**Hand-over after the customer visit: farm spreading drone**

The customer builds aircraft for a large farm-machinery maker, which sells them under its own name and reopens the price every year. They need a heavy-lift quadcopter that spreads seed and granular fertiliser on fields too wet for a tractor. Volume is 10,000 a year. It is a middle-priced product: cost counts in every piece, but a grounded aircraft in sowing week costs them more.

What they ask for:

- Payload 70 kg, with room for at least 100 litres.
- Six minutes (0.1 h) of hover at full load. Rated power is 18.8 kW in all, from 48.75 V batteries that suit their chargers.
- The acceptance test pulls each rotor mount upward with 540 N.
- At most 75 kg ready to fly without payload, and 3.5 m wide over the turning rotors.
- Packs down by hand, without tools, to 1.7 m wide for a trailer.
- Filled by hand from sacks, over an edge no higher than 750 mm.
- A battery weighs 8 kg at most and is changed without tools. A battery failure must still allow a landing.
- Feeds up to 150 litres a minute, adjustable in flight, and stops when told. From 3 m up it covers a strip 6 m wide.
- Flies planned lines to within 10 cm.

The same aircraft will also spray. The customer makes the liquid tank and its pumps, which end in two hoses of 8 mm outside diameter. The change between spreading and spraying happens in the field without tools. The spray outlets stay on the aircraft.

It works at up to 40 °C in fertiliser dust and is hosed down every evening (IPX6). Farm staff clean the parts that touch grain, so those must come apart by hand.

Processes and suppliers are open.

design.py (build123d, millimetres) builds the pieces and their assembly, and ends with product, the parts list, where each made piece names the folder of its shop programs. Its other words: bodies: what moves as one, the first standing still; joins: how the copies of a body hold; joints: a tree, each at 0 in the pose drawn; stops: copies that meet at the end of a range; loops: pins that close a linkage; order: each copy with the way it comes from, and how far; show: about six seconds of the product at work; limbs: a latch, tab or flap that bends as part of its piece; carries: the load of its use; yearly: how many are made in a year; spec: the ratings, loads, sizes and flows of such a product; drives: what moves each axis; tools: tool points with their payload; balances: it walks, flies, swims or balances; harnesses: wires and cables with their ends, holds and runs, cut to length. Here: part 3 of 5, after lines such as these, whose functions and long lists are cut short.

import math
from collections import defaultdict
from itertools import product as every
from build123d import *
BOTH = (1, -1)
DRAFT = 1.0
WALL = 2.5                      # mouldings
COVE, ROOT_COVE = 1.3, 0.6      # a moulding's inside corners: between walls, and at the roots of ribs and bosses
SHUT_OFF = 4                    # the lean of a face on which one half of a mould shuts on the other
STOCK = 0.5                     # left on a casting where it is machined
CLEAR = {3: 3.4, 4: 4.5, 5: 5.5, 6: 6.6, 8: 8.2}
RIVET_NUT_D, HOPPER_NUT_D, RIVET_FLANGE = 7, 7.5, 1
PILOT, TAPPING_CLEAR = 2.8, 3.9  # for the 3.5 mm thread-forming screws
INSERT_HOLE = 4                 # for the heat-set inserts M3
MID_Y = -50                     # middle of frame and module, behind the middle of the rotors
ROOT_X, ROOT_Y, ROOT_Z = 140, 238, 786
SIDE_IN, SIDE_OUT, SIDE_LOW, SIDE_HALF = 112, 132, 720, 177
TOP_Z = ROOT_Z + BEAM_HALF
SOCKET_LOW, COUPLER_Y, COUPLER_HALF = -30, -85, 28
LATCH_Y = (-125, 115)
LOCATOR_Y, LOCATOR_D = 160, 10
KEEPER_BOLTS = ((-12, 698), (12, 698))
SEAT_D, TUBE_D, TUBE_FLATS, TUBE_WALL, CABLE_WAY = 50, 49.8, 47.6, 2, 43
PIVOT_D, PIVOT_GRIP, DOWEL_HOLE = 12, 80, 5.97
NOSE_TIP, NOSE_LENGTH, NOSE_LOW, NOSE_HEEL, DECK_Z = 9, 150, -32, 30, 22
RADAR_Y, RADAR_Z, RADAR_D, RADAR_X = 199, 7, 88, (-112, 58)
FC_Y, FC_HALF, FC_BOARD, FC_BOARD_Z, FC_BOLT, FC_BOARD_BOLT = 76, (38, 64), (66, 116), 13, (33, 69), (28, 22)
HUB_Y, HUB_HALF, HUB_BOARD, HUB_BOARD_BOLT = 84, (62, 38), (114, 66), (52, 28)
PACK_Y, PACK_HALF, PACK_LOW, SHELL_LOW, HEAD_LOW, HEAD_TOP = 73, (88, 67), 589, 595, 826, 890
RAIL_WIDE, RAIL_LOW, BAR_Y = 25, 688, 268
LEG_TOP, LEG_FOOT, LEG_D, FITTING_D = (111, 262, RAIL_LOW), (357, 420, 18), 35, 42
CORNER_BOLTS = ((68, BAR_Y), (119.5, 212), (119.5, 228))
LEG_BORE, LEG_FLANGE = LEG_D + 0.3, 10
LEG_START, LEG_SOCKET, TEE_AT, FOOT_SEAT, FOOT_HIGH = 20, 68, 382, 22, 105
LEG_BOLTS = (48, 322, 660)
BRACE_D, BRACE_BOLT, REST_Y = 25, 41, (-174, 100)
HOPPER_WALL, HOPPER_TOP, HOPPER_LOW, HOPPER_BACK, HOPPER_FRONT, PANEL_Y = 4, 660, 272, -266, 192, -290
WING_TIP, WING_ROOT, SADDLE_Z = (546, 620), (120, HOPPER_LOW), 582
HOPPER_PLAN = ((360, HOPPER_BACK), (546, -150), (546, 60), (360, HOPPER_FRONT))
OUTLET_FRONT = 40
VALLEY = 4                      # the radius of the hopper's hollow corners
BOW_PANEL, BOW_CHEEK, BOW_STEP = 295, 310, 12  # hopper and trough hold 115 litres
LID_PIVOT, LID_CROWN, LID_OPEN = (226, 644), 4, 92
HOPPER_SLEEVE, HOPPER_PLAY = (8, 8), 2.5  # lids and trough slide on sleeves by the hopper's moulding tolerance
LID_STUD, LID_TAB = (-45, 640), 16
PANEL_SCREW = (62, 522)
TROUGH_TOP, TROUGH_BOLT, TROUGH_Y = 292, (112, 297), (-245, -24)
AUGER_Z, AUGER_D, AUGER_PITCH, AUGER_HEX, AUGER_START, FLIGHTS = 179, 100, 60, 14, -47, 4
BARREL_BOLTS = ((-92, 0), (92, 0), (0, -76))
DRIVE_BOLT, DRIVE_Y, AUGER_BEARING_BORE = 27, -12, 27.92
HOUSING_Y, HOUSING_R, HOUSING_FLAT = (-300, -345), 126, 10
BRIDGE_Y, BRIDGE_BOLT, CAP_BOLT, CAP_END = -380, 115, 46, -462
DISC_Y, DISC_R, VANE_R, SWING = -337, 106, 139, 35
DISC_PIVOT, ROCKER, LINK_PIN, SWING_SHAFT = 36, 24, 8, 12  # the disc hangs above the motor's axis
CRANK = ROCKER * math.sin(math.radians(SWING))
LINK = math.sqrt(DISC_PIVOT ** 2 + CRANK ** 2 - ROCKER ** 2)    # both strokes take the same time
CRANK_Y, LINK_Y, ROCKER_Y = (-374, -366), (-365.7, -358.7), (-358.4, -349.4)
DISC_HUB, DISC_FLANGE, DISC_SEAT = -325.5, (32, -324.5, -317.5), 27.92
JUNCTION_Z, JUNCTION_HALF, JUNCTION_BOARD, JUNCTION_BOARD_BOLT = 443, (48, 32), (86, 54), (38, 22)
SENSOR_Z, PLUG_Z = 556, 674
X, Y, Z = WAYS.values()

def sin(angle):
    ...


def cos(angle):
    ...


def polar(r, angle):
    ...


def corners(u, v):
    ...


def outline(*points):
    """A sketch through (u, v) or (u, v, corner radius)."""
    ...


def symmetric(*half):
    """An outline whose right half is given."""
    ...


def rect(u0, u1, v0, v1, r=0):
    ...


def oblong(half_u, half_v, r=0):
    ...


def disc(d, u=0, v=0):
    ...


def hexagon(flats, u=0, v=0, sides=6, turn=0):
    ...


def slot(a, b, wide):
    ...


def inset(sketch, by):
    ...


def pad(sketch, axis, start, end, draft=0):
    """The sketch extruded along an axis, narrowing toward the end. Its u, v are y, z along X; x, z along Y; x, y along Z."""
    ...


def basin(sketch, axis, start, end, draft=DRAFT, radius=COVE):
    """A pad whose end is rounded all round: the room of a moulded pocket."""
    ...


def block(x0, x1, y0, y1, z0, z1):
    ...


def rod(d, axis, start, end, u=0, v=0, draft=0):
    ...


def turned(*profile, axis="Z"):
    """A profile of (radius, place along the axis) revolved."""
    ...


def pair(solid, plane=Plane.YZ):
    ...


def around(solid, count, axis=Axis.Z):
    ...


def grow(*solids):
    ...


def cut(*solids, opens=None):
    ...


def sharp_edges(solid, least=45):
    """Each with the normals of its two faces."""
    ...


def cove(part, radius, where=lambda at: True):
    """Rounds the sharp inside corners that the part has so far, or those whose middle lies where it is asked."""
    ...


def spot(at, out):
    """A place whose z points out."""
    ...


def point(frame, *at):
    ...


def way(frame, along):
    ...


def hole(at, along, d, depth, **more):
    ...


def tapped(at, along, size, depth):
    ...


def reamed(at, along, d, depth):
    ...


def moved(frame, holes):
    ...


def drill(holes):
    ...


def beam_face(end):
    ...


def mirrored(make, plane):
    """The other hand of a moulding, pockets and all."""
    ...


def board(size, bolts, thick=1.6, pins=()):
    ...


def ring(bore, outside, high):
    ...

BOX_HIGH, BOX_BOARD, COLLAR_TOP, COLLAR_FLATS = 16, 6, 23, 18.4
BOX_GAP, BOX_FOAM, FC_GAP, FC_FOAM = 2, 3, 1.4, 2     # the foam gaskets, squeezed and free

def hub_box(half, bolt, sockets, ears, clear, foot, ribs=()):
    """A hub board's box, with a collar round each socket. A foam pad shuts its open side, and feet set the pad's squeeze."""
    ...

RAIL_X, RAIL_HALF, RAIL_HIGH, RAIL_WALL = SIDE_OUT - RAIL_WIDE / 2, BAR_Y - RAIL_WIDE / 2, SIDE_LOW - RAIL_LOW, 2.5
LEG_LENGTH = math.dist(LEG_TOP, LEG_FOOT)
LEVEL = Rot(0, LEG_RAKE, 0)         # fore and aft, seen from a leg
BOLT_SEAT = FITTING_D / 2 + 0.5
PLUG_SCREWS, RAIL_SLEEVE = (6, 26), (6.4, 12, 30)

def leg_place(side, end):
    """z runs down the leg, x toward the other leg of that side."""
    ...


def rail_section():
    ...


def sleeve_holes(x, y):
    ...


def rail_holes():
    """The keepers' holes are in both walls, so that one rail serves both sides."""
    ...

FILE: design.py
def make_side_rail():
    with BuildPart() as part:
        grow(pad(rail_section(), "Y", -RAIL_HALF, RAIL_HALF))
        drill(rail_holes())
    return part.part


CROSS_BAR_HOLES = [*[h for s in BOTH for h in sleeve_holes(s * CORNER_BOLTS[0][0], 0)],
                   *[hole((x, 0, -RAIL_HIGH / 2), Z, RIVET_NUT_D, 4) for x in PLUG_SCREWS]]


def make_cross_bar():
    with BuildPart() as part:
        grow(pad(rail_section(), "X", -SIDE_OUT, SIDE_OUT))
        drill(CROSS_BAR_HOLES)
    return part.part


def make_tube_cap():
    with BuildPart() as part:
        grow(pad(oblong(RAIL_WIDE / 2, RAIL_HIGH / 2, RAIL_WALL), "X", 0, 2), pad(oblong(RAIL_WIDE / 2 - RAIL_WALL, RAIL_HIGH / 2 - RAIL_WALL, 1), "X", 0, -10))
    return part.part


def cross_hole(z, seat=BOLT_SEAT):
    return hole((0, seat, z), -Y, 5.2, 2 * seat + 1)


FRAME_FROM_LEG = leg_place(1, 1).inverse()


def leg_socket_casting():
    with BuildPart() as part:
        plan = outline((58, 256, 5), (58, 281, 5), (96, 286, 20), (136, 286, 16), (135, 240, 30), (131, 203, 5), (108, 203, 5), (86, 246, 10))
        faces = [Pos(0, 0, z) * FRAME_FROM_LEG * Pos(0, 0, RAIL_LOW) * inset(plan, z / 30) for z in (0, LEG_FLANGE)]
        grow(Solid.make_loft([face.outer_wire() for face in faces], True), rod(FITTING_D + 1, "Z", -12, LEG_SOCKET, draft=0.7))
        grow(pad(oblong(6, BOLT_SEAT + 0.57), "Z", -12, LEG_BOLTS[0] + 6, 0.55), pad(rect(18, 52, 1.5, 6.5), "Z", -12, 56, 0.6) & pad(outline((0, -12), (50, -12), (18, 56), (0, 56)), "Y", -9, 9))
        # two gussets run out past the cross bar's screw
        grow(*[pad(rect(x - 2.4, x + 2.4, 12, 52), "Z", -16, 44, 0.6) & pad(outline((0, -16), (48, -16), (46, -2), (12, 44), (0, 44)), "X", -30, 30) for x in (-16.4, -3)])
        rails = FRAME_FROM_LEG * block(0, 200, 150, 350, RAIL_LOW, RAIL_LOW + 40)
        cut(rod(LEG_BORE, "Z", LEG_START, LEG_SOCKET, draft=-0.6), rod(LEG_D - 3, "Z", LEG_START, -12, draft=DRAFT) - rails, opens="+Z")
        cut(rails)
    return part.part


def leg_socket_holes(hand):
    holes = moved(FRAME_FROM_LEG, [tapped((x, y, RAIL_LOW), -Z, 6, LEG_FLANGE + 2) for x, y in CORNER_BOLTS])
    flip = lambda v: Vector(v.X, hand * v.Y, v.Z)
    return [*[dict(h, at=flip(h["at"]), along=flip(h["along"])) for h in holes], cross_hole(LEG_BOLTS[0])]


def other_leg_socket_casting():
    return mirrored(leg_socket_casting, Plane.XZ)


def make_leg_socket_a():
    with BuildPart() as part:
        add(leg_socket_casting())
        drill(leg_socket_holes(1))
    return part.part


def make_leg_socket_b():
    with BuildPart() as part:
        add(other_leg_socket_casting())
        drill(leg_socket_holes(-1))
    return part.part


LEG_SPAN = (LEG_START, LEG_LENGTH - FOOT_SEAT)
LEG_HOLES = [cross_hole(z, LEG_D / 2) for z in LEG_BOLTS]


def make_leg():
    with BuildPart() as part:
        grow(pad(disc(LEG_D) - disc(LEG_D - 2 * TUBE_WALL), "Z", *LEG_SPAN))
        drill(LEG_HOLES)
    return part.part


BRANCH, BRANCH_SEAT, BRACE_SEAT, TEE_SPAN = 52, 16.2, 28, (LEG_BOLTS[1] - TEE_AT - 16, 18)
TEE_HOLES = [cross_hole(LEG_BOLTS[1] - TEE_AT), *moved(LEVEL, [hole((BRANCH, 0, 0), -X, BRACE_D + 0.5, BRANCH - BRACE_SEAT + 0.5)]),
             *moved(LEVEL * Pos(BRACE_BOLT, 0, 0), [cross_hole(0, BRANCH_SEAT)])]


def leg_tee_casting():
    top, low = TEE_SPAN
    with BuildPart() as part:
        grow(rod(FITTING_D, "Z", top, low), rod(FITTING_D + 3, "Z", low - 5, low), LEVEL * rod(BRACE_D + 6, "X", 0, BRANCH) - pad(symmetric((0, 8.8), (20, 8), (20, 30)), "X", 0, 60))
        grow(rod(11, "Y", -BOLT_SEAT, BOLT_SEAT, 0, LEG_BOLTS[1] - TEE_AT), LEVEL * rod(11, "Y", -BRANCH_SEAT, BRANCH_SEAT, BRACE_BOLT))
        cut(rod(LEG_BORE, "Z", -30, low, draft=-0.6), opens="+Z")
        cut(rod(LEG_BORE, "Z", -30, top, draft=-0.6), opens="-Z")
        cut(rod(19.4, "X", BRANCH + 4, 20.4, 0, -8.8, 0.6), opens="+X")
    return part.part


def make_leg_tee():
    with BuildPart() as part:
        add(leg_tee_casting())
        drill(TEE_HOLES)
    return part.part


# the sole is cored in six cells, whose lips end in a flat land
SOLE_CELLS, CELL_LIP, HEEL_LIP = [(x - 9, x + 9) for x in (-51, -30.6, -10.2, 10.2, 30.6, 51)], 10.4, 8


def make_foot():
    r, bolt = LEG_FOOT[2], LEG_BOLTS[2] - LEG_LENGTH
    skid = lambda by: LEVEL * turned((0, by - 66), (r - by, by - 66, r - by - 1), (r - by, 66 - by, r - by - 1), (0, 66 - by), axis="X")
    with BuildPart() as part:
        grow(skid(0), turned((0, -FOOT_HIGH), (FITTING_D / 2, -FOOT_HIGH), (FITTING_D / 2, -FOOT_SEAT + 2, 10), (r - 1.5, -2), (0, -2)))
        grow(rod(11, "Y", -BOLT_SEAT, BOLT_SEAT, 0, bolt))
        cut(rod(LEG_BORE, "Z", -FOOT_SEAT, -FOOT_HIGH, draft=-0.55), rod(LEG_D - 3, "Z", -FOOT_SEAT, -6, draft=12) - skid(0.5), opens="-Z")
        room = skid(3.75) + Solid.extrude(Pos(0, 0, -3.5) * LEVEL * oblong(63, 14.3, 13), Z * 70)
        for k, (start, end) in enumerate(SOLE_CELLS):
            first, last = k == 0, k == len(SOLE_CELLS) - 1
            heel, toe = 12.5 if first else 2, 12.5 if last else 2
            below_lips = LEVEL * block(-99, 99, -r - 2, r + 2, HEEL_LIP if first else CELL_LIP, 70)
            cell = (pad(outline((start, -13.5, heel), (end, -13.5, toe), (end, 13.5, toe), (start, 13.5, heel)), "Z", 40, -30, 0.55) & room).solid()
            cut(cell.fillet(0.8, [edge for edge in sharp_edges(cell) if (edge @ 0.5).Z < 30 and abs((edge @ 0.5).X) < 45]), opens="+Z")
            cut(pad(rect(start - 15 * first, end + 15 * last, -r - 1, r + 1), "Z", 40, -30, 0.55) & below_lips, opens="+Z")
        cut(rod(5.2, "Y", -BOLT_SEAT, BOLT_SEAT, 0, bolt))
    return part.part


BRACE_AT = point(leg_place(1, 1), 0, 0, TEE_AT)
BRACE_HALF = BRACE_AT.Y - BRACE_SEAT
WING_SLOPE = math.degrees(math.atan2(WING_TIP[1] - WING_ROOT[1], WING_TIP[0] - WING_ROOT[0]))
REST_HIGH = (BRACE_AT.X - WING_ROOT[0]) * sin(WING_SLOPE) - (BRACE_AT.Z - WING_ROOT[1]) * cos(WING_SLOPE)
ACROSS_LEGS = way(Rot(0, WING_SLOPE, 0) * leg_place(1, 1), Y)
# each end is drilled for either side's tees
BRACE_HOLES = [*[hole((0, y, BRACE_D / 2), -Z, CLEAR[5], BRACE_D + 1) for y in REST_Y],
               *[hole(Y * end * (BRACE_AT.Y - BRACE_BOLT) + out * BRACE_D / 2, -out, CLEAR[5], BRACE_D + 1)
                 for end in BOTH for out in (Vector(s * ACROSS_LEGS.X, 0, ACROSS_LEGS.Z) for s in BOTH)]]


def make_leg_brace():
    with BuildPart() as part:
        grow(pad(disc(BRACE_D) - disc(BRACE_D - 2 * TUBE_WALL), "Y", -BRACE_HALF, BRACE_HALF))
        drill(BRACE_HOLES)
    return part.part


def make_hopper_rest():
    with BuildPart() as part:
        grow(pad(oblong(12, 30, 4), "Z", REST_HIGH, 9, DRAFT))
        cut(rod(BRACE_D, "Y", -40, 40))
        cut(*[pad(rect(-8.5, 8.5, y - 7.8, y + 7.8, 2), "Z", REST_HIGH, BRACE_D / 2 + 2.2, DRAFT) for y in (-18.6, 0, 18.6)], opens="+Z")
        # the rivet nut's flange is drawn onto a seat, so that the bolt cannot pull it out of the hopper
        grow(pad(oblong(5.5, 9), "Z", BRACE_D / 2 + 1, REST_HIGH - RIVET_FLANGE, DRAFT))
        cut(pad(slot((0, -3), (0, 3), 5.9), "Z", REST_HIGH, 10, 0.6), opens="+Z")
    return part.part


# ---------------------------------------------------------------- module: hopper

def hopper_bow(by):
    """The front wall swells into a middle panel and two cheeks, with a front leg in each groove between them"""
    floor = outline((OUTLET_FRONT, 312 + BOW_STEP), (384, 608 + BOW_STEP), (384, 700), (OUTLET_FRONT, 700))
    panel = symmetric((194, 400), (131, 570))
    cheek = outline((240, 400), (258, 400), (490, 590), (490, 645), (270, 645), (172, 590))
    swells = [(pad(inset(sketch, by), "Y", 60, front - by, DRAFT) & pad(inset(floor, by), "X", -600, 600)).solid()
              for sketch, front in ((panel, BOW_PANEL), (cheek, BOW_CHEEK))]
    middle, wing = (swell.fillet(9 - by, swell.edges()) for swell in swells)
    return [middle, *pair(wing)]

def hopper_body(by):
    """The skin, or with by = the wall the room inside it."""
    front = symmetric(WING_ROOT, WING_TIP, (WING_TIP[0], HOPPER_TOP), (LID_PIVOT[0] - 5, HOPPER_TOP), (160, 606, VALLEY), (122, 606), (104, SADDLE_Z, VALLEY))
    side = outline((HOPPER_BACK - 9, 200), (OUTLET_FRONT, 200), (OUTLET_FRONT, 312, VALLEY), (HOPPER_FRONT + 20, 460), (HOPPER_FRONT + 20, 700), (HOPPER_BACK - 9, 700))
    body = pad(inset(front, by), "Y", -300, 300) & pad(inset(symmetric(*HOPPER_PLAN), by), "Z", 200, 700) & pad(inset(side, by), "X", -600, 600)
    body = (body.fillet(9 - by, list(sharp_edges(body, 1))) + hopper_bow(by)).solid()
    body = body.fillet(VALLEY + by, list(sharp_edges(body)))
    # the rear wall swells into a middle panel and a cheek on each wing
    panel = (symmetric((106, 574, 12), (96, 318, 12)), symmetric((84, 566, 10), (80, 366, 10)))
    cheek = (outline((166, 340, 8), (348, 482, 12), (348, 628, 12), (210, 628, 12), (166, 590, 12)),
             outline((192, 388, 6), (326, 490, 10), (326, 610, 10), (218, 610, 10), (192, 586, 10)))
    swell = lambda base, top, drop: Solid.make_loft([(Pos(0, y + by, -drop) * Plane.XZ.location * inset(sketch, by / 2)).outer_wire()
                                                     for sketch, y in ((base, HOPPER_BACK + 0.5), (top, PANEL_Y))], True)
    return body + [swell(*panel, by / 4), *pair(swell(*cheek, 0))]


MOUTH = ((244, -246, 10), (354, -246, 10), (526, -139, 10), (526, 49, 10), (353, 172, 10), (244, 172, 10))
OUTLET = (-110, 110, HOPPER_BACK + 11, OUTLET_FRONT - 11, 10)
JUNCTION_EARS = [(s * (JUNCTION_HALF[0] + 8), 0) for s in BOTH]
JUNCTION_SOCKETS = ((23, 9), (0, 15), (-20, -14), (18, -14))
SENSOR_D = 18


def rest_place(side, y):
    return Pos(side * BRACE_AT.X, MID_Y + y, BRACE_AT.Z) * Rot(0, -side * WING_SLOPE, 0)


PANEL_NUTS = [spot((s * PANEL_SCREW[0], PANEL_Y, PANEL_SCREW[1]), -Y) for s in BOTH]
RIVET_NUTS = [*[rest_place(s, y) * spot(Z * REST_HIGH, -Z) for s in BOTH for y in REST_Y],
              *[spot((s * x, y, z), Y * out) for x, z in (TROUGH_BOLT, LID_PIVOT) for s in BOTH
                for y, out in ((HOPPER_BACK, -1), (OUTLET_FRONT if z < 400 else HOPPER_FRONT, 1))],
              *[spot((x, PANEL_Y, JUNCTION_Z), -Y) for x, _ in JUNCTION_EARS], *[spot((s * WING_TIP[0], *LID_STUD), X * s) for s in BOTH], *PANEL_NUTS]
HOPPER_HOLES = [*[h for at in RIVET_NUTS for h in moved(at, [hole((0, 0, 0), -Z, HOPPER_NUT_D, 5)])], hole((0, PANEL_Y, SENSOR_Z - 8), Y, SENSOR_D + 0.5, 5)]


def make_hopper():
    with BuildPart() as part:
        grow(hopper_body(0))
        cut(hopper_body(HOPPER_WALL))
        cut(*pair(pad(outline(*MOUTH), "Z", HOPPER_TOP - 5, HOPPER_TOP + 1)), pad(rect(*OUTLET), "Z", HOPPER_LOW - 1, HOPPER_LOW + 5))
        drill(HOPPER_HOLES)
    return part.part


LID_GAP = 1.6       # clears the rivet nuts' flanges
LID_EDGE = LID_PIVOT[0] + 8


def hopper_lid():
    x, z = LID_PIVOT
    plan = outline((150, HOPPER_BACK - HOPPER_PLAY), *[(u, v + math.copysign(HOPPER_PLAY, v), 12) for u, v in HOPPER_PLAN], (150, HOPPER_FRONT + HOPPER_PLAY))
    with BuildPart() as part:
        grow(pad(inset(plan, -LID_GAP - WALL), "Z", HOPPER_TOP - 9, HOPPER_TOP + WALL, DRAFT))
        crown = inset(outline(*[(*p[:2], 30) for p in MOUTH]), 12)
        grow(pad(crown, "Z", HOPPER_TOP + WALL, HOPPER_TOP + WALL + LID_CROWN, 30))
        inboard = block(100, LID_EDGE, -300, 300, 600, 700)
        cut(pad(inset(plan, -LID_GAP), "Z", HOPPER_TOP - 9, HOPPER_TOP, DRAFT) - inboard, pad(inset(crown, 1.5), "Z", HOPPER_TOP, HOPPER_TOP + LID_CROWN, 30), opens="-Z")
        cut(inboard)
        for y, out, opens in ((HOPPER_BACK - HOPPER_PLAY, -1, "-Y"), (HOPPER_FRONT + HOPPER_PLAY, 1, "+Y")):
            span = y + out * LID_GAP, y + out * (LID_GAP + WALL + 0.5)
            grow(pad(outline((x - 9, z - 9, 8), (x + 9, z - 9, 8), (x + 18, HOPPER_TOP - 9), (x + 18, HOPPER_TOP + WALL), (x - 9, HOPPER_TOP + WALL, 8)), "Y", *span))
            cut(rod(HOPPER_SLEEVE[0] + 0.3, "Y", *span, x, z), opens=opens)
        # a springy tab with a finger lift snaps over a stud on the wing's tip
        tip, (y, z) = WING_TIP[0] + LID_GAP, LID_STUD
        grow(pad(outline((tip, HOPPER_TOP - 9), (tip + 0.2, z - 8), (tip + 1.3, z - 11), (tip + WALL - 0.25, z - 11), (tip + WALL, HOPPER_TOP - 9)),
                 "Y", y - LID_TAB, y + LID_TAB),
             pad(rect(tip + 1, tip + 11, y - LID_TAB + 1, y + LID_TAB - 1, 1), "Z", HOPPER_TOP - 9, HOPPER_TOP - 6))
        cut(*[pad(rect(tip - 2, tip + 4, y + s * LID_TAB, y + s * (LID_TAB + 2.8)), "Z", HOPPER_TOP - 9, HOPPER_TOP - 1, SHUT_OFF) for s in BOTH], opens="-Z")
        cut(rod(10, "X", tip, tip + WALL, y, z), opens="+X")
    return part.part


def make_right_lid():
    return hopper_lid()


def make_left_lid():
    return mirrored(hopper_lid, Plane.YZ)


def make_junction_box():
    return hub_box(JUNCTION_HALF, JUNCTION_BOARD_BOLT, JUNCTION_SOCKETS, JUNCTION_EARS, 6, BOX_GAP - RIVET_FLANGE, (-44, -38, 38, 44))


def make_junction_board():
    return board(JUNCTION_BOARD, corners(*JUNCTION_BOARD_BOLT))


def make_level_sensor():
    with BuildPart() as part:
        grow(pad(symmetric((11, -12, 5), (16, 17, 3)), "Z", 0, 18, 3), rod(SENSOR_D, "Z", 0, -16))
    return part.part


def make_sensor_nut():
    with BuildPart() as part:
        grow(pad(hexagon(24) - disc(SENSOR_D), "Z", 0, 4))
    return part.part


def make_payload_socket():
    with BuildPart() as part:
        z = RAIL_LOW - RIVET_FLANGE - PLUG_Z
        grow(Pos(0, -17, 0) * turned((0, 44), (5, 44), (8, 32), (8, 8), (9.5, 8), (9.5, 0), (0, 0), axis="X"))
        grow(block(1, 31, -20, 6, z - 3, z), block(10, 30, -20, -14, 0, z))
        cut(rod(12, "X", 0, 8, -17), *[rod(CLEAR[5], "Z", z - 3, z, x) for x in PLUG_SCREWS])
    return part.part


def make_payload_plug():
    with BuildPart() as part:
        grow(turned((0, -8), (6, -8), (6, 0), (10, 0), (10, 12), (8, 12), (8, 28), (5, 40), (0, 40), axis="X"))
    return part.part


# ---------------------------------------------------------------- module: feeder and disc, about the auger's axis

BARREL_R, COLLAR_END = AUGER_D / 2 + 2.5, -223


def barrel_web(u, v, thick):
    """From the barrel out to one of its screws."""
    return rect(BARREL_R - 1, math.hypot(u, v), -thick / 2, thick / 2).rotate(Axis.Z, math.degrees(math.atan2(v, u)))


def make_feeder_trough():
    top, back, front = TROUGH_TOP - AUGER_Z, HOPPER_BACK - RIVET_FLANGE, OUTLET_FRONT + RIVET_FLANGE + HOPPER_PLAY

    def funnel(by):
        lean = 37
        r = BARREL_R + by
        return pad(symmetric((0, -r / sin(lean), r), ((top + r / sin(lean)) * sin(lean) / cos(lean), top)), "Y", -300, 100)
    room = (funnel(0) & pad(outline((back, top), (back + 0.4, top - 22.4, 3), (COLLAR_END + 1, 63.6, 4), (COLLAR_END + 3, -70), (TROUGH_Y[1] - 4, -70),
                                    (TROUGH_Y[1] - 2.7, 51.8, 4), (front - 0.4, top - 22.4, 3), (front, top)), "X", -200, 200)).solid()
    with BuildPart() as collar:
        grow(rod(2 * BARREL_R + 13, "Y", COLLAR_END, TROUGH_Y[0], draft=DRAFT))
        for u, v in BARREL_BOLTS:
            grow(rod(13, "Y", COLLAR_END, TROUGH_Y[0], u, v, DRAFT), pad(barrel_web(u, v, 5), "Y", COLLAR_END, TROUGH_Y[0], DRAFT))
        cove(collar, COVE)
    # the collar's root on the leaning end wall
    bead = Pos(0, COLLAR_END - 1, 0) * Rot(0.87, 0, 0) * turned((BARREL_R + 4, 0.5), (BARREL_R + 9, 0.5), (BARREL_R + 9, 0), (BARREL_R + 6.5, -0.1, COVE),
                                                                (BARREL_R + 6.2, -3), (BARREL_R + 4, -3), axis="Y")
    with BuildPart() as part:
        grow(funnel(3) & pad(outline((back - 3, top), (back - 2.6, top - 24), (COLLAR_END - 2, 62, 1.5), (COLLAR_END, -70), (TROUGH_Y[1], -70),
                                     (TROUGH_Y[1], 50, 1.5), (front + 2.6, top - 24), (front + 3, top)), "X", -153, 153))
        grow(rod(42, "Y", TROUGH_Y[1], DRIVE_Y, draft=DRAFT), *[rod(12, "Y", TROUGH_Y[1], DRIVE_Y, *at, DRAFT) for at in corners(DRIVE_BOLT, DRIVE_BOLT)])
        cove(part, COVE)
        grow(collar.part, bead & funnel(2.5))
        cut(room.fillet(1.5, [edge for edge in sharp_edges(room) if (edge @ 0.5).Z < top - 1]), opens="+Z")
        x, z = TROUGH_BOLT[0], TROUGH_BOLT[1] - AUGER_Z
        for y, out, opens, wide in ((back, -1, "-Y", CLEAR[5]), (front, 1, "+Y", HOPPER_SLEEVE[0] + 0.3)):
            grow(*pair(pad(outline((x - 14, top), (x + 14, top), (x + 10, z + 11, 9), (x - 10, z + 11, 9)), "Y", y, y + 3 * out)))
            cut(*pair(pad(slot((x - 1, z), (x + 1, z), wide), "Y", y, y + 3 * out)), opens=opens)
        cut(basin(disc(2 * BARREL_R + 6.5), "Y", TROUGH_Y[0], COLLAR_END - 2, 0.7, ROOT_COVE), rod(2 * BARREL_R, "Y", COLLAR_END - 2, COLLAR_END + 5),
            *[rod(CLEAR[5], "Y", COLLAR_END, TROUGH_Y[0], *at, -0.6) for at in BARREL_BOLTS], opens="-Y")
        cut(rod(35, "Y", TROUGH_Y[1], TROUGH_Y[1] + 7), rod(35, "Y", TROUGH_Y[1] + 7, DRIVE_Y, draft=-3), rod(26, "Y", TROUGH_Y[1], TROUGH_Y[1] - 4),
            *[rod(6, "Y", DRIVE_Y, TROUGH_Y[1], *at) for at in corners(DRIVE_BOLT, DRIVE_BOLT)], opens="+Y")
    return part.part


def make_auger_gearmotor():
    with BuildPart() as part:
        grow(pad(oblong(34, 34, 7), "Y", 0, 4), turned((13, -3), (17.4, -3), (17.4, 0), (28, 0), (28, 44), (31, 44), (31, 98, 4), (0, 98), (0, 0), (13, 0), axis="Y"))
        cut(*[rod(CLEAR[5], "Y", 0, 4, *at) for at in corners(DRIVE_BOLT, DRIVE_BOLT)], rod(24.1, "Y", 0, 20))
    return part.part


def make_auger_coupling():
    with BuildPart() as part:
        grow(rod(24, "Y", 19.9, -26))
        cut(pad(hexagon(AUGER_HEX + 0.1), "Y", -26, -10))
    return part.part


def make_shaft_seal():
    with BuildPart() as part:
        grow(turned((12, 0), (17.5, 0), (17.5, 7), (16, 7), (16, 2), (13.5, 2), (13.5, 6), (12, 6), axis="Y"))
    return part.part


AUGER_END = AUGER_START - FLIGHTS * AUGER_PITCH
AUGER_SHAFT = (DRIVE_Y - 10.5, AUGER_END - 1, AUGER_END - 11, 11.98)     # front end, shoulder, rear end, journal (slides in a 6001)


def make_auger_shaft():
    front, shoulder, rear, d = AUGER_SHAFT
    with BuildPart() as part:
        grow(pad(hexagon(AUGER_HEX, turn=30), "Y", front, shoulder), turned((0, shoulder), (d / 2, shoulder), (d / 2, rear + 0.5), (d / 2 - 0.5, rear), (0, rear), axis="Y"))
    return part.part


def make_auger_end_disc():
    with BuildPart() as part:
        grow(rod(AUGER_D, "Z", 0, -8, draft=DRAFT))
        cut(turned((12, -WALL), (AUGER_D / 2 - 3, -WALL), (AUGER_D / 2 - 2.7, -8), (11.8, -8)))
        grow(*around(pad(rect(11, AUGER_D / 2 - 2, -1, 1), "Z", -WALL, -7, DRAFT), 8))
        cove(part, 0.8, lambda at: at.Z > -6)
        cut(pad(hexagon(AUGER_HEX - 0.06), "Z", 0, -8))
    return part.part


FLIGHT_TURN, HUB_R, FLIGHT_GATE = 355, 12, 9.3


def flight_height(angle):
    return 3 + (AUGER_PITCH - 6) * angle / FLIGHT_TURN


def flight_step(to=-0.1):
    """The room between the turn's two ends, in which the mould's halves shut on a leaning face."""
    return pad(outline((-0.2, -1), (to, -1), (to, AUGER_PITCH + 1), (-3.5, AUGER_PITCH + 1)), "X", 5, 140)


def make_auger_flight():
    """One turn of the screw; four are pressed on the steel core, so that each can leave its mould"""
    sections, lean = [], math.tan(math.radians(0.6))
    root = lambda room: COVE * math.tanh(0.6 * room)      # the root's radius runs out with the hub
    for angle in (FLIGHT_TURN * k / 24 for k in range(25)):
        z, top = flight_height(angle), AUGER_PITCH - 0.4
        profile = [(9.5, 0.4), (HUB_R - lean * z, 0.4), (HUB_R, z - 2.2, root(z - 2.6)), (AUGER_D / 2, z - 1.4), (AUGER_D / 2, z + 1.4),
                   (HUB_R, z + 2.2, root(top - z - 2.2)), (HUB_R - lean * (top - z), top), (9.5, top)]
        sections.append(Rot(0, 0, angle) * Plane.XZ.location * outline(*profile).outer_wire())
    with BuildPart() as part:
        grow(Solid.make_loft(sections) - flight_step(), rod(2 * HUB_R - 1.8, "Z", 0, AUGER_PITCH).rotate(Axis.Z, -2))
        cut(pad(hexagon(AUGER_HEX - 0.06), "Z", 26, 34), pad(hexagon(AUGER_HEX - 0.06), "Z", 26, 0, -0.55), opens="-Z")
        cut(pad(hexagon(AUGER_HEX - 0.06), "Z", 34, AUGER_PITCH, -0.55), opens="+Z")
        cut(rod(6.4, "Z", 0.8, 0, 0, FLIGHT_GATE), opens="-Z")    # clears the next flight's gate mark
    return part.part


COVER_SCREWS = ((BRIDGE_BOLT, 0), (-BRIDGE_BOLT, 0), polar(120.5, 75), polar(120.5, 105))
COVER_SLEEVE = (8, 15)          # lifts the thumb screws' heads out of the cover's rim and the bridge's wells
BRIDGE_SCREWS = corners(75, 16)  # keep the disc's drive on the cover when this comes off


def housing_plan(by=0):
    return slot((-HOUSING_FLAT, 0), (HOUSING_FLAT, 0), 2 * (HOUSING_R - by))


def disc_housing_moulding():
    front, back = HOUSING_Y
    seat = AUGER_SHAFT[1]
    with BuildPart() as part:
        grow(pad(housing_plan(), "Y", front, back, DRAFT), rod(2 * BARREL_R + 5, "Y", COLLAR_END - 2.5, front, draft=-0.6))
        cut(pad(housing_plan(3.4), "Y", front - 3, back, -0.55), opens="-Y")
        for u, v in COVER_SCREWS:
            grow(rod(13, "Y", front - 3, back, u, v, 0.55), pad(slot((u, v), (u * 1.2, v * 1.2), 3), "Y", front - 3, back, 0.55) & pad(housing_plan(2), "Y", front, back))
        cove(part, COVE, lambda at: back + 1 < at.Y < front - 4 and housing_plan(WALL).is_inside((at.X, at.Z, 0)))
        cove(part, 1.2, lambda at: abs(at.Y - front + 3) < 0.1)
        cut(pad(symmetric((0, 0), (200, -40), (200, -200)), "Y", front - 3, back, -DRAFT), opens="-Y")
        grow(*[rod(12, "Y", TROUGH_Y[0], front, *at, -0.6) for at in BARREL_BOLTS], *[pad(barrel_web(*at, 3.6), "Y", front, TROUGH_Y[0] - 1, 0.55) for at in BARREL_BOLTS])
        cove(part, COVE, lambda at: front + 1 < at.Y < TROUGH_Y[0] - 2)
        cove(part, 1.2, lambda at: abs(at.Y - front) < 0.1)
        cut(rod(2 * BARREL_R, "Y", COLLAR_END - 2.5, front - 3, draft=0.6))
        cut(*[rod(5, "Y", TROUGH_Y[0] - 8, front - 3, *at, -0.7) for at in BARREL_BOLTS], opens="-Y")
        cut(*[rod(6, "Y", TROUGH_Y[0], TROUGH_Y[0] - 8, *at) for at in BARREL_BOLTS], opens="+Y")
        # a spider in the outlet carries the auger's bearing
        grow(rod(35, "Y", front - 3, seat, draft=DRAFT), *around(pad(rect(-2, 2, 16, BARREL_R + 2), "Y", front - 3, seat - 2, DRAFT), 3, Axis.Y))
        cut(rod(AUGER_BEARING_BORE - STOCK, "Y", seat, seat - 8), rod(24.5, "Y", seat - 8, front - 0.5, draft=2), opens="+Y")
        for u, v in COVER_SCREWS:
            cut(rod(6, "Y", back, back + 8, u, v), opens="-Y")
            cut(rod(5.6, "Y", back + 8, front, u, v, -0.7), opens="+Y")
    return part.part


def make_disc_housing():
    with BuildPart() as part:
        add(disc_housing_moulding())
        cut(rod(AUGER_BEARING_BORE, "Y", AUGER_SHAFT[1], AUGER_SHAFT[1] - 8))
    return part.part


DISC_BOLTS = [polar(11.5, a) for a in (45, 225)]
DISC_KEYS = [polar(11.5, a) for a in (135, 315)]     # pins carry the swing, and the hand screws only hold the disc on


def make_spreading_disc():
    """Swings to and fro; its vanes reach out below the housing, its waist clears the cover's screws, and its cup shields the bearings."""
    flange, _, seat = DISC_FLANGE
    top, (x, z), waist = HOUSING_Y[0] - 7, polar(VANE_R - 3, -59), (58, -62)
    bell = symmetric((2 * x - waist[0], 2 * z - waist[1]), (*waist, 60), (x + 9, DISC_PIVOT + x, 66))
    prism = lambda sketch: pad(sketch, "Y", DISC_Y - 3, top)
    with BuildPart() as part:
        grow(rod(2 * VANE_R + 20, "Y", DISC_Y, DISC_Y - 3), rod(flange + 13, "Y", DISC_Y, seat + 3, 0, DISC_PIVOT, DRAFT))
        grow(pad((inset(bell, -1.8) - inset(bell, 1.8)) & rect(-99, 99, z, 200), "Y", DISC_Y, top, DRAFT),
             *pair(pad(slot((14, -36), polar(VANE_R - 3, -80), 3.6), "Y", DISC_Y, top, DRAFT)))
        cove(part, 1)
        add(prism(inset(bell, -3) & slot((0, 0), (0, 50), 2 * DISC_R)) + pair(prism(slot((waist[0] - 6, waist[1]), (x - 3.5, z + 3), 14)))
            + pair(prism(slot((19, -88), polar(VANE_R - 7, -80), 14))), mode=Mode.INTERSECT)
        cut(basin(disc(flange + 7, 0, DISC_PIVOT), "Y", DISC_Y - 3, seat), *[rod(5.2, "Y", seat, seat + 3, u, DISC_PIVOT + v) for u, v in DISC_BOLTS],
            *[rod(5.06, "Y", seat, seat + 3, u, DISC_PIVOT + v) for u, v in DISC_KEYS], opens="-Y")
    return part.part


def linkage():
    """With the disc hanging straight: the angles of crank, link and rocker from +x toward +z."""
    rocker = -math.degrees(math.asin(ROCKER * cos(SWING) / DISC_PIVOT))
    u, v = ROCKER * cos(rocker), DISC_PIVOT + ROCKER * sin(rocker)
    far = math.hypot(u, v)
    crank = math.degrees(math.atan2(v, u) - math.acos((CRANK ** 2 + far ** 2 - LINK ** 2) / (2 * CRANK * far)))
    return crank, math.degrees(math.atan2(v - CRANK * sin(crank), u - CRANK * cos(crank))), rocker


def lever(hub, eye, length, span, hub_hole, eye_hole):
    """Two round ends, joined by their tangents."""
    lean = math.degrees(math.acos((hub - eye) / 2 / length))
    (a, b), (c, d) = polar(hub / 2, lean), polar(eye / 2, lean)
    with BuildPart() as part:
        grow(pad(outline((a, b), (a, -b), (length + c, -d), (length + c, d)) + disc(hub) + disc(eye, length), "Y", *span))
        cut(pad(hub_hole, "Y", *span), rod(eye_hole, "Y", *span, length))
    return part.part


SWING_FLAT, SET_SCREW = 4.5, (4, 6)
CRANK_HOLES = [tapped((-11, sum(CRANK_Y) / 2, 0), X, SET_SCREW[0], 8)]
CROSS_PIN = [hole((0, sum(ROCKER_Y) / 2, 11), -Z, 4, 23)]


def swing_crank_blank():
    """It slides onto the shaft's flat, so that nothing is pressed through the gear motor's bearings"""
    return lever(22, 15, CRANK, CRANK_Y, disc(SWING_SHAFT + 0.03) & rect(-SWING_FLAT - 0.03, 9, -9, 9), LINK_PIN - 0.02)


def make_swing_crank():
    with BuildPart() as part:
        add(swing_crank_blank())
        drill(CRANK_HOLES)
    return part.part


def make_swing_link():
    """Oil-filled bronze, running on the two hardened pins."""
    return lever(15, 15, LINK, LINK_Y, disc(LINK_PIN + 0.05), LINK_PIN + 0.05)


def swing_rocker_blank():
    return lever(22, 15, ROCKER, ROCKER_Y, disc(SWING_SHAFT - 0.02), LINK_PIN - 0.02)


def make_swing_rocker():
    with BuildPart() as part:
        add(swing_rocker_blank())
        drill(CROSS_PIN)
    return part.part


DISC_SHAFT_PROFILE = [(SWING_SHAFT / 2 - 0.5, ROCKER_Y[0]), (SWING_SHAFT / 2, ROCKER_Y[0] + 0.5), (SWING_SHAFT / 2, DISC_HUB), (8, DISC_HUB), (8, DISC_FLANGE[1]),
                      (DISC_FLANGE[0] / 2, DISC_FLANGE[1]), (DISC_FLANGE[0] / 2, DISC_FLANGE[2])]
DISC_SHAFT_HOLES = [hole((0, sum(ROCKER_Y) / 2, SWING_SHAFT / 2), -Z, 4, SWING_SHAFT + 1),
                    *moved(Rot(0, linkage()[2], 0), [*[tapped((u, DISC_FLANGE[2], v), -Y, 5, 9) for u, v in DISC_BOLTS],
                                                     *[reamed((u, DISC_FLANGE[2], v), -Y, 4.97, 8) for u, v in DISC_KEYS]])]


def make_disc_shaft():
    with BuildPart() as part:
        grow(turned((0, ROCKER_Y[0]), *DISC_SHAFT_PROFILE, (0, DISC_FLANGE[2]), axis="Y"))
        drill(DISC_SHAFT_HOLES)
    return part.part


DISC_SPACER = (SWING_SHAFT + 0.2, 17, DISC_HUB - HOUSING_Y[1] + WALL - 2 * 8)


def make_disc_spacer():
    """Lies between the inner rings, so that the anvil backs both while the shaft is pressed in"""
    return ring(*DISC_SPACER)


def bridge_plan(by=0):
    return inset(symmetric((0, -58, 70), (131, -13, 8), (131, 13, 8), (0, 58, 70)), by)


def make_disc_cover():
    front = HOUSING_Y[1]
    with BuildPart() as part:
        grow(pad(housing_plan(), "Y", front, front - 16, DRAFT))
        cut(basin(housing_plan(WALL), "Y", front - 16, front - WALL))
        section = symmetric((2, front - 1.5), (2, front - WALL), (1.1, front - WALL, ROOT_COVE), (0.9, front - 15))
        for angle in (30, 60, 90, 120, 150, 215, 245, 295, 325):
            rib = pad(section, "Z", 40, 140).rotate(Axis.Y, 90 - angle)
            grow((rib & pad(housing_plan(1.5), "Y", front, front - 16)) - pad(bridge_plan(-1), "Y", front, front - 16))
        cut(*[rod(CLEAR[5], "Y", front, front - WALL, *at) for at in COVER_SCREWS], *[rod(CLEAR[3], "Y", front, front - WALL, *at) for at in BRIDGE_SCREWS])
        # a hub on a thicker pad holds the disc's two bearings
        grow(rod(76, "Y", front, front + 2, 0, DISC_PIVOT, 45), rod(35.6, "Y", front, DISC_HUB, 0, DISC_PIVOT, 0.6))
        cove(part, COVE, lambda at: at.Y > front + 1)
        cut(rod(DISC_SEAT, "Y", DISC_HUB, DISC_HUB - 8, 0, DISC_PIVOT), rod(25.4, "Y", DISC_HUB - 8, front, 0, DISC_PIVOT, DRAFT), opens="+Y")
        cut(rod(DISC_SEAT, "Y", front - WALL, front - WALL + 8, 0, DISC_PIVOT), opens="-Y")
    return part.part


SWING_BOLTS = [polar(22, a) for a in (45, 135, 225, 315)]


def make_disc_bridge():
    front = HOUSING_Y[1] - WALL
    shape = lambda by: (pad(bridge_plan(by), "Y", front, BRIDGE_Y + by, 3)
                        & pad(symmetric((140, front), (140, front - 15 + by), (58, BRIDGE_Y + by)), "Z", -70, 70))
    with BuildPart() as part:
        crest = pad(symmetric((140, front), (140, front - 16), (66, BRIDGE_Y - 2)), "Z", -70, 70)
        grow(shape(0), *[rib for z in (-13, 13) for rib in pair(pad(rect(56, 104, z - 1.4, z + 1.4), "Y", front - 12, BRIDGE_Y - 2, DRAFT) & crest)])
        cut(shape(3), opens="+Y")
        grow(*pair(rod(16, "Y", front, BRIDGE_Y, BRIDGE_BOLT, 0, -DRAFT) & shape(1)), *pair(rod(8, "Y", BRIDGE_Y + 2, BRIDGE_Y + 13, CAP_BOLT, 0, DRAFT)))
        grow(*[rod(8, "Y", front, BRIDGE_Y, *at, -DRAFT) & shape(1) for at in BRIDGE_SCREWS])
        cove(part, COVE, shape(1).solid().is_inside)
        cut(*[rod(INSERT_HOLE, "Y", front, front - 6, *at) for at in BRIDGE_SCREWS], *[rod(3, "Y", front - 6, front - 22, *at, 0.6) for at in BRIDGE_SCREWS], opens="+Y")
        cut(*pair(rod(11, "Y", front - 3, BRIDGE_Y, BRIDGE_BOLT, 0, -DRAFT)), *pair(rod(CLEAR[5], "Y", front, front - 3, BRIDGE_BOLT)),
            *pair(rod(PILOT, "Y", BRIDGE_Y, BRIDGE_Y + 11, CAP_BOLT)), opens="-Y")
        cut(rod(26.1, "Y", BRIDGE_Y, BRIDGE_Y + 3), *[rod(CLEAR[4], "Y", BRIDGE_Y, BRIDGE_Y + 3, *at) for at in SWING_BOLTS])
    return part.part


def make_swing_gearmotor():
    with BuildPart() as part:
        grow(turned((6.05, 2.5), (13, 2.5), (13, 0), (28, 0), (28, -30), (27, -30), (27, -72, 3), (0, -72), (0, -16), (6.05, -16), axis="Y"))
        cut(*[rod(4, "Y", 0, -8, *at) for at in SWING_BOLTS])
    return part.part


def make_swing_shaft():
    start, tip = (y - BRIDGE_Y for y in CRANK_Y)
    with BuildPart() as part:
        grow(rod(SWING_SHAFT, "Y", -15.9, tip))
        cut(block(-SWING_FLAT, -9, start, tip, -9, 9))
    return part.part


def make_motor_cap():
    cone = lambda by: turned((0, BRIDGE_Y), (38 - by, BRIDGE_Y), (32 - by, CAP_END + by, 9 - by), (0, CAP_END + by), axis="Y")
    with BuildPart() as part:
        grow(cone(0), pad(slot((-CAP_BOLT, 0), (CAP_BOLT, 0), 13), "Y", BRIDGE_Y, BRIDGE_Y - 3))
        rib = pad(outline((36, BRIDGE_Y), (40, BRIDGE_Y), (34, CAP_END + 12), (32, CAP_END + 12)), "Z", -2, 2) & pad(oblong(50, 1.5), "Y", BRIDGE_Y, CAP_END, 0.6)
        grow(*around(rib.rotate(Axis.Y, 15), 12, Axis.Y))
        cut(cone(WALL), pad(rect(30, 44, -5, 5).rotate(Axis.Z, 30), "Y", BRIDGE_Y, BRIDGE_Y - 16, 3), opens="+Y")
        cut(*pair(rod(TAPPING_CLEAR, "Y", BRIDGE_Y, BRIDGE_Y - 3, CAP_BOLT)))
        cut(*[pad(slot((x, z - 3.5), (x, z + 3.5), 3.4), "Y", CAP_END, CAP_END + WALL) for x in range(-18, 19, 6)
              for z in ((-7, 7) if x % 12 else (-14, 0, 14))])
    return part.part


# ---------------------------------------------------------------- standard parts

def shank(d, length):
    return (0, -length), (d * 0.38, -length), (d / 2, 0.12 * d - length), (d / 2, 0)


def make_cap_screw(d, length):
    r = {3: 5.5, 4: 7, 5: 8.5, 6: 10, 8: 13}[d] / 2
    with BuildPart() as part:
        grow(turned(*shank(d, length), (r, 0), (r, 0.9 * d), (0.9 * r, d), (0, d)))
        cut(pad(hexagon({3: 2.5, 4: 3, 5: 4, 6: 5, 8: 6}[d]), "Z", d, 0.45 * d))
    return part.part


def make_button_screw(d, length):
    r, high = {3: 5.7, 4: 7.6, 5: 9.5, 6: 10.5, 8: 14}[d] / 2, 0.55 * d
    with BuildPart() as part:
        grow(turned(*shank(d, length), (r, 0), (r, 0.15 * high), (0.78 * r, 0.68 * high), (0.45 * r, high), (0, high)))
        cut(pad(hexagon({3: 2, 4: 2.5, 5: 3, 6: 4, 8: 5}[d]), "Z", high, 0.3 * high))
    return part.part


def make_set_screw(d, length):
    with BuildPart() as part:
        grow(turned(*shank(d, length), (0, 0)))
        cut(pad(hexagon(d / 2), "Z", 0, -0.6 * d))
    return part.part


def make_tapping_screw(d, length):
    r = 0.94 * d
    with BuildPart() as part:
        grow(turned((0, -length), (0.1 * d, -length), (d / 2, 0.8 * d - length), (d / 2, 0), (r, 0), (r, 0.48 * d), (0.66 * r, 0.83 * d), (0, 0.83 * d)))
        cut(pad(oblong(0.45 * d, 0.4) + oblong(0.4, 0.45 * d), "Z", d, 0.4 * d))
    return part.part


def make_lock_nut(d):
    flats, high, top = {5: (8, 4.7, 6.2), 8: (13, 6.8, 9.2)}[d]
    with BuildPart() as part:
        grow(pad(hexagon(flats), "Z", 0, high), rod(0.93 * flats, "Z", high, top, draft=20))
        cut(rod(d, "Z", 0, top))
    return part.part


def make_pivot_pin():
    r, groove = PIVOT_D / 2 - 0.01, -PIVOT_GRIP - 1.15      # DIN 6799, 9 x 1.1
    with BuildPart() as part:
        grow(turned((0, groove - 2.5), (r - 0.8, groove - 2.5), (r, groove - 1.7), (r, groove), (4.5, groove), (4.5, -PIVOT_GRIP),
                    (r, -PIVOT_GRIP), (r, 0), (8.5, 0), (8.5, 3, 0.8), (0, 3)))
    return part.part


def make_pivot_clip():
    with BuildPart() as part:
        grow(pad(disc(18.5) - disc(9) - rect(-10, 0, -3.8, 3.8), "Z", 0, 1.1))
    return part.part


def make_flanged_bush(bore, length, flange):
    """The flange stands on z = 0."""
    r = bore / 2
    with BuildPart() as part:
        grow(turned((r + 0.02, 1 - length), (r + 1, 1 - length), (r + 1, 0), (flange / 2, 0), (flange / 2, 1), (r + 0.02, 1)))
    return part.part


def make_pin(d, length):
    with BuildPart() as part:
        grow(rod(d, "Z", 0, length))
        chamfer(part.edges().filter_by(GeomType.CIRCLE), 0.4)
    return part.part


def make_spring_pin(d, length):
    with BuildPart() as part:
        grow(pad(disc(d) - disc(0.6 * d) - rect(0, d, -0.06 * d, 0.06 * d), "Z", 0, length))
    return part.part


def make_locating_pin():
    with BuildPart() as part:
        grow(turned(*shank(5, 12), (LOCATOR_D / 2, 0), (LOCATOR_D / 2, 5), (2.5, 14), (0, 14)))
        cut(pad(hexagon(3), "Z", 14, 10))
    return part.part


def make_thumb_screw(length):
    """DIN 464, M5"""
    with BuildPart() as part:
        grow(turned(*shank(5, length), (5, 0), (5, 7.5, 1), (10, 7.5), (10, 11.5), (0, 11.5)))
        cut(*around(rod(1.2, "Z", 7.5, 11.5, 10.2), 30))
    return part.part


def make_thin_thumb_screw(length):
    """DIN 653, M5"""
    with BuildPart() as part:
        grow(turned(*shank(5, length), (10, 0), (10, 4), (0, 4)))
        cut(*around(rod(1.2, "Z", 0, 4, 10.2), 30))
    return part.part


def make_teeter_buffer():
    with BuildPart() as part:
        grow(rod(12, "Z", 0, 8.9))
    return part.part


def make_rivet_nut(d, flange, plain):
    """M5; its thread begins below the plain length, which folds behind the wall."""
    with BuildPart() as part:
        grow(turned((2.5, -plain - 9), (d / 2, -plain - 9), (d / 2, 0), (flange / 2, 0), (flange / 2, RIVET_FLANGE), (2.7, RIVET_FLANGE), (2.7, -plain), (2.5, -plain)))
    return part.part


def make_insert(d, length):
    with BuildPart() as part:
        grow(pad(disc(d + 1) - disc(d), "Z", 0, -length))
    return part.part


# ---------------------------------------------------------------- where each copy goes, and in which order

places, bodies = defaultdict(list), defaultdict(list, frame=[])
grommets, saddled = {}, {}      # of each arm: its grommets, and the copy after which its loom is laid
order, joins, joints, loops, stops, limbs, drives = [], [], [], [], [], [], []
UP, DOWN = Rot(0, 0, 0), Rot(180, 0, 0)


class Bench:
    """The steps of the whole machine, or of a group that is built aside."""

    def __init__(self, name=None, body="frame"):
        self.name, self.body, self.steps = name, body, [] if name else order

    def put(self, name, spots, along=Z, travel=30, body=None, join=None, unit=False, singly=False):
        """Each copy comes in from along, in its own coordinates. unit: it comes with the copy before it."""
        names, steps = [], {}
        for at in spots if isinstance(spots, list) else [spots]:
            places[name].append(at)
            names.append(f"{name}-{len(places[name])}")
            steps.setdefault(tuple(round(v, 5) + 0 for v in way(at, along)), []).append(names[-1])
            if join:
                joins.append([names[-1], *join])
        bodies[body or self.body] += names
        if unit:
            self.steps[-1]["put"] += names
        else:
            self.steps += [{"put": some, "from": out, "travel": travel} for out, copies in steps.items()
                           for some in ([[copy] for copy in copies] if singly else [copies])]
        return names if isinstance(spots, list) else names[0]

    def pour(self, name, at, case):
        copy = self.put(name, at, join=(case, "glue"))
        self.steps[-1] = {"put": [copy], "in_place": "poured"}

    def take(self, group, along, travel):
        order.append({"group": group.name, "steps": group.steps})
        self.steps.append({"put": ["@" + group.name], "from": along, "travel": travel})


def hinge(name, on, moves, frame, axis, span=None, **more):
    joints.append({"name": name, "type": "hinge", "on": on, "moves": moves, "at": frame.position, "axis": way(frame, axis),
                   **({"range": span} if span else {}), **more})


def stop(joint, at, *between):
    stops.append({"joint": joint, "at": at, "between": between})


def cross_bolt(bench, frame, side, screw="Leg bolt", seat=BOLT_SEAT):
    out = 1 if way(frame, Y).X * side > 0 else -1
    bench.put(screw, frame * spot(Y * out * seat, Y * out), travel=60)
    bench.put("Lock nut M5", frame * spot(Y * -out * seat, Y * -out), travel=12)


def inserts(bench, size, spots, moulding):
    bench.put(f"Insert M{size}", spots, travel=15, join=(moulding, "press"))


def latch_nuts(bench, beam, side, bolts):
    bench.put("Rivet nut", [MIDDLE * spot((side * SIDE_OUT, y + u, z), X * side) for y in LATCH_Y for u, z in bolts], travel=15, join=(beam, "crimp"))


def bearing(bench, size, at, turning, seat, along=Z, body=None):
    bench.put(f"Bearing {size} outer ring", at, along, 45, body, join=(seat, "press"))
    return bench.put(f"Bearing {size} inner ring", at, body=turning, unit=True)


def boxed_board(name, kind, at, bolt):
    bench = Bench(name)
    box = bench.put(f"{kind} box", at)
    bench.put(f"{kind} board", at * Pos(0, 0, BOX_BOARD), -Z)
    bench.put("Board screw", [at * Pos(x, y, BOX_BOARD) * DOWN for x, y in corners(*bolt)])
    bench.put(f"{kind} gasket", at * Pos(0, 0, -BOX_GAP), -Z, join=(box, "glue"))
    return bench


def boots(bench, box, top, sockets, heavy=()):
    for at in sockets:
        bench.put("Power boot" if at in heavy else "Signal boot", top * Pos(*at), travel=8, join=(box, "press"))


line, module = Bench(), Bench("spreader module")
MIDDLE, FEEDER = Pos(0, MID_Y, 0), Pos(0, 0, AUGER_Z)
JUNCTION = Pos(0, PANEL_Y - BOX_GAP, JUNCTION_Z) * Rot(90, 0, 0)
SENSOR = Pos(0, PANEL_Y, SENSOR_Z - 8) * Rot(90, 0, 0)
PAYLOAD_SOCKET = Pos(0, MID_Y - BAR_Y, PLUG_Z)
BEAMS = {"front": Pos(0, MID_Y + ROOT_Y, ROOT_Z), "rear": Pos(0, MID_Y - ROOT_Y, ROOT_Z) * Rot(0, 0, 180)}
COUPLER = BEAMS["rear"] * Pos(0, COUPLER_Y, SOCKET_LOW)
NOSE = BEAMS["front"] * Pos(0, beam_face("front"), 0) * Rot(-NOSE_TIP, 0, 0)
HUB = NOSE * Pos(0, HUB_Y, DECK_Z - 3 - BOX_GAP) * Rot(0, 180, 0)
CONTROLLER = NOSE * Pos(0, FC_Y, DECK_Z)
RADAR = NOSE * Pos(0, RADAR_Y, RADAR_Z)
PACKS = {"front": Pos(0, MID_Y + PACK_Y, 0), "rear": Pos(0, MID_Y - PACK_Y, 0) * Rot(0, 0, 180)}
ARMS = {"front right": ("front", 1), "front left": ("front", -1), "rear left": ("rear", 1), "rear right": ("rear", -1)}
AERIAL = Pos(0, 112, TOP_Z + 63) * Rot(-25.3, 0, 0)   # under the handle's front slope

def lay_out_module():
    hopper = module.put("Hopper", UP)
    module.put("Hopper rivet nut", RIVET_NUTS, join=(hopper, "crimp"))
    module.put("Button screw M5x12", [at * Pos(0, 0, RIVET_FLANGE) for at in PANEL_NUTS])
    module.put("Level sensor", SENSOR)
    module.put("Sensor nut", SENSOR * Pos(0, 0, -HOPPER_WALL) * DOWN)
    module.steps[-1]["path"] = [Y * 150, Z * -330]
    for side, hand in ((1, "right"), (-1, "left")):
        legs = Bench(f"{hand} legs")
        legs.put("Leg brace", rest_place(side, 0))
        for end in BOTH:
            leg = MIDDLE * leg_place(side, end)
            legs.put("Leg tee", leg * Pos(0, 0, TEE_AT), way(LEVEL, -X), 40)
            cross_bolt(legs, leg * Pos(0, 0, TEE_AT) * LEVEL * Pos(BRACE_BOLT, 0, 0), side, "Screw M5x40", BRANCH_SEAT)
            legs.put("Leg", leg, -Z, 420)
            legs.put("Foot", leg * Pos(0, 0, LEG_LENGTH), Z, 100)
            for z in LEG_BOLTS[1:]:
                cross_bolt(legs, leg * Pos(0, 0, z), side)
        rests = [rest_place(side, y) for y in REST_Y]
        module.put("Hopper rest", rests, -Z)
        module.take(legs, way(rests[0], -Z), 14)
        module.steps[-1]["path"] = [way(rests[0], -Z) * 10, Vector(side * (LEG_FOOT[0] - LEG_TOP[0]), 0, LEG_FOOT[2] - LEG_TOP[2]) * 0.7]
        module.put("Leg bolt", [at * Pos(0, 0, -BRACE_D / 2) * DOWN for at in rests], travel=60)
        for end in BOTH:
            leg = MIDDLE * leg_place(side, end)
            module.put("Leg socket A" if side == end else "Leg socket B", leg, -Z, 60)
            cross_bolt(module, leg * Pos(0, 0, LEG_BOLTS[0]), side)
    top = MIDDLE * Pos(0, 0, RAIL_LOW + RAIL_HIGH / 2)
    for side in BOTH:
        rail = module.put("Side rail", top * Pos(side * RAIL_X, 0, 0))
        latch_nuts(module, rail, side, KEEPER_BOLTS)
        # tapered pins lead the module into the side beams and take its shear
        pins = [MIDDLE * Pos(side * RAIL_X, s * LOCATOR_Y, SIDE_LOW) for s in BOTH]
        module.put("Rivet nut", pins, travel=15, join=(rail, "crimp"))
        module.put("Locating pin", [at * Pos(0, 0, RIVET_FLANGE) for at in pins])
    for end in BOTH:
        bar = module.put("Cross bar", top * Pos(0, end * BAR_Y, 0))
        module.put("Tube cap", [top * Pos(0, end * BAR_Y, 0) * Rot(0, 0, a) * Pos(SIDE_OUT, 0, 0) for a in (0, 180)], X, join=(bar, "press"))
    module.put("Rivet nut", [Pos(x, MID_Y - BAR_Y, RAIL_LOW) * DOWN for x in PLUG_SCREWS], travel=15, join=(bar, "crimp"))
    # sleeves drop through the tubes' upper walls, and clamp the lower walls to the leg sockets
    seats = [MIDDLE * Pos(x, y, RAIL_LOW + RAIL_WALL) for at in CORNER_BOLTS for x, y in corners(*at)]
    module.put("Rail sleeve", seats, travel=40)
    module.put("Screw M6x45", [at * Pos(0, 0, RAIL_SLEEVE[2]) for at in seats], travel=55)
    for side, hand in ((1, "Right"), (-1, "Left")):
        ends = [spot((side * LID_PIVOT[0], y + out, LID_PIVOT[1]), Y * out) for y, out in ((HOPPER_BACK, -1), (HOPPER_FRONT, 1))]
        name = f"{hand.lower()} lid"
        lid = module.put(f"{hand} lid", UP, Z, 40, name)
        module.put("Lid sleeve", [at * Pos(0, 0, RIVET_FLANGE) for at in ends], travel=10)
        module.put("Button screw M5x20", [at * Pos(0, 0, RIVET_FLANGE + HOPPER_SLEEVE[1]) for at in ends], travel=20)
        stud = module.put("Button screw M5x12", spot((side * (WING_TIP[0] + RIVET_FLANGE), *LID_STUD), X * side))
        x, (y, z) = side * (WING_TIP[0] + LID_GAP + WALL / 2), LID_STUD
        limbs.append({"name": f"{name} tab", "of": lid, "box": [[x - 11, y - LID_TAB - 1, z - 12], [x + 11, y + LID_TAB + 1, HOPPER_TOP - 1]],
                      "at": [x, y, HOPPER_TOP - 1], "axis": Y * -side, "range": [0, 7.5]})
        hinge(name, "frame", name, Pos(ends[0].position), Y * -side, [0, LID_OPEN], after={f"{name} tab": 7.5}, holds_by=[lid, stud])
        stop(name, LID_OPEN, lid, f"{hand} antenna base-1")
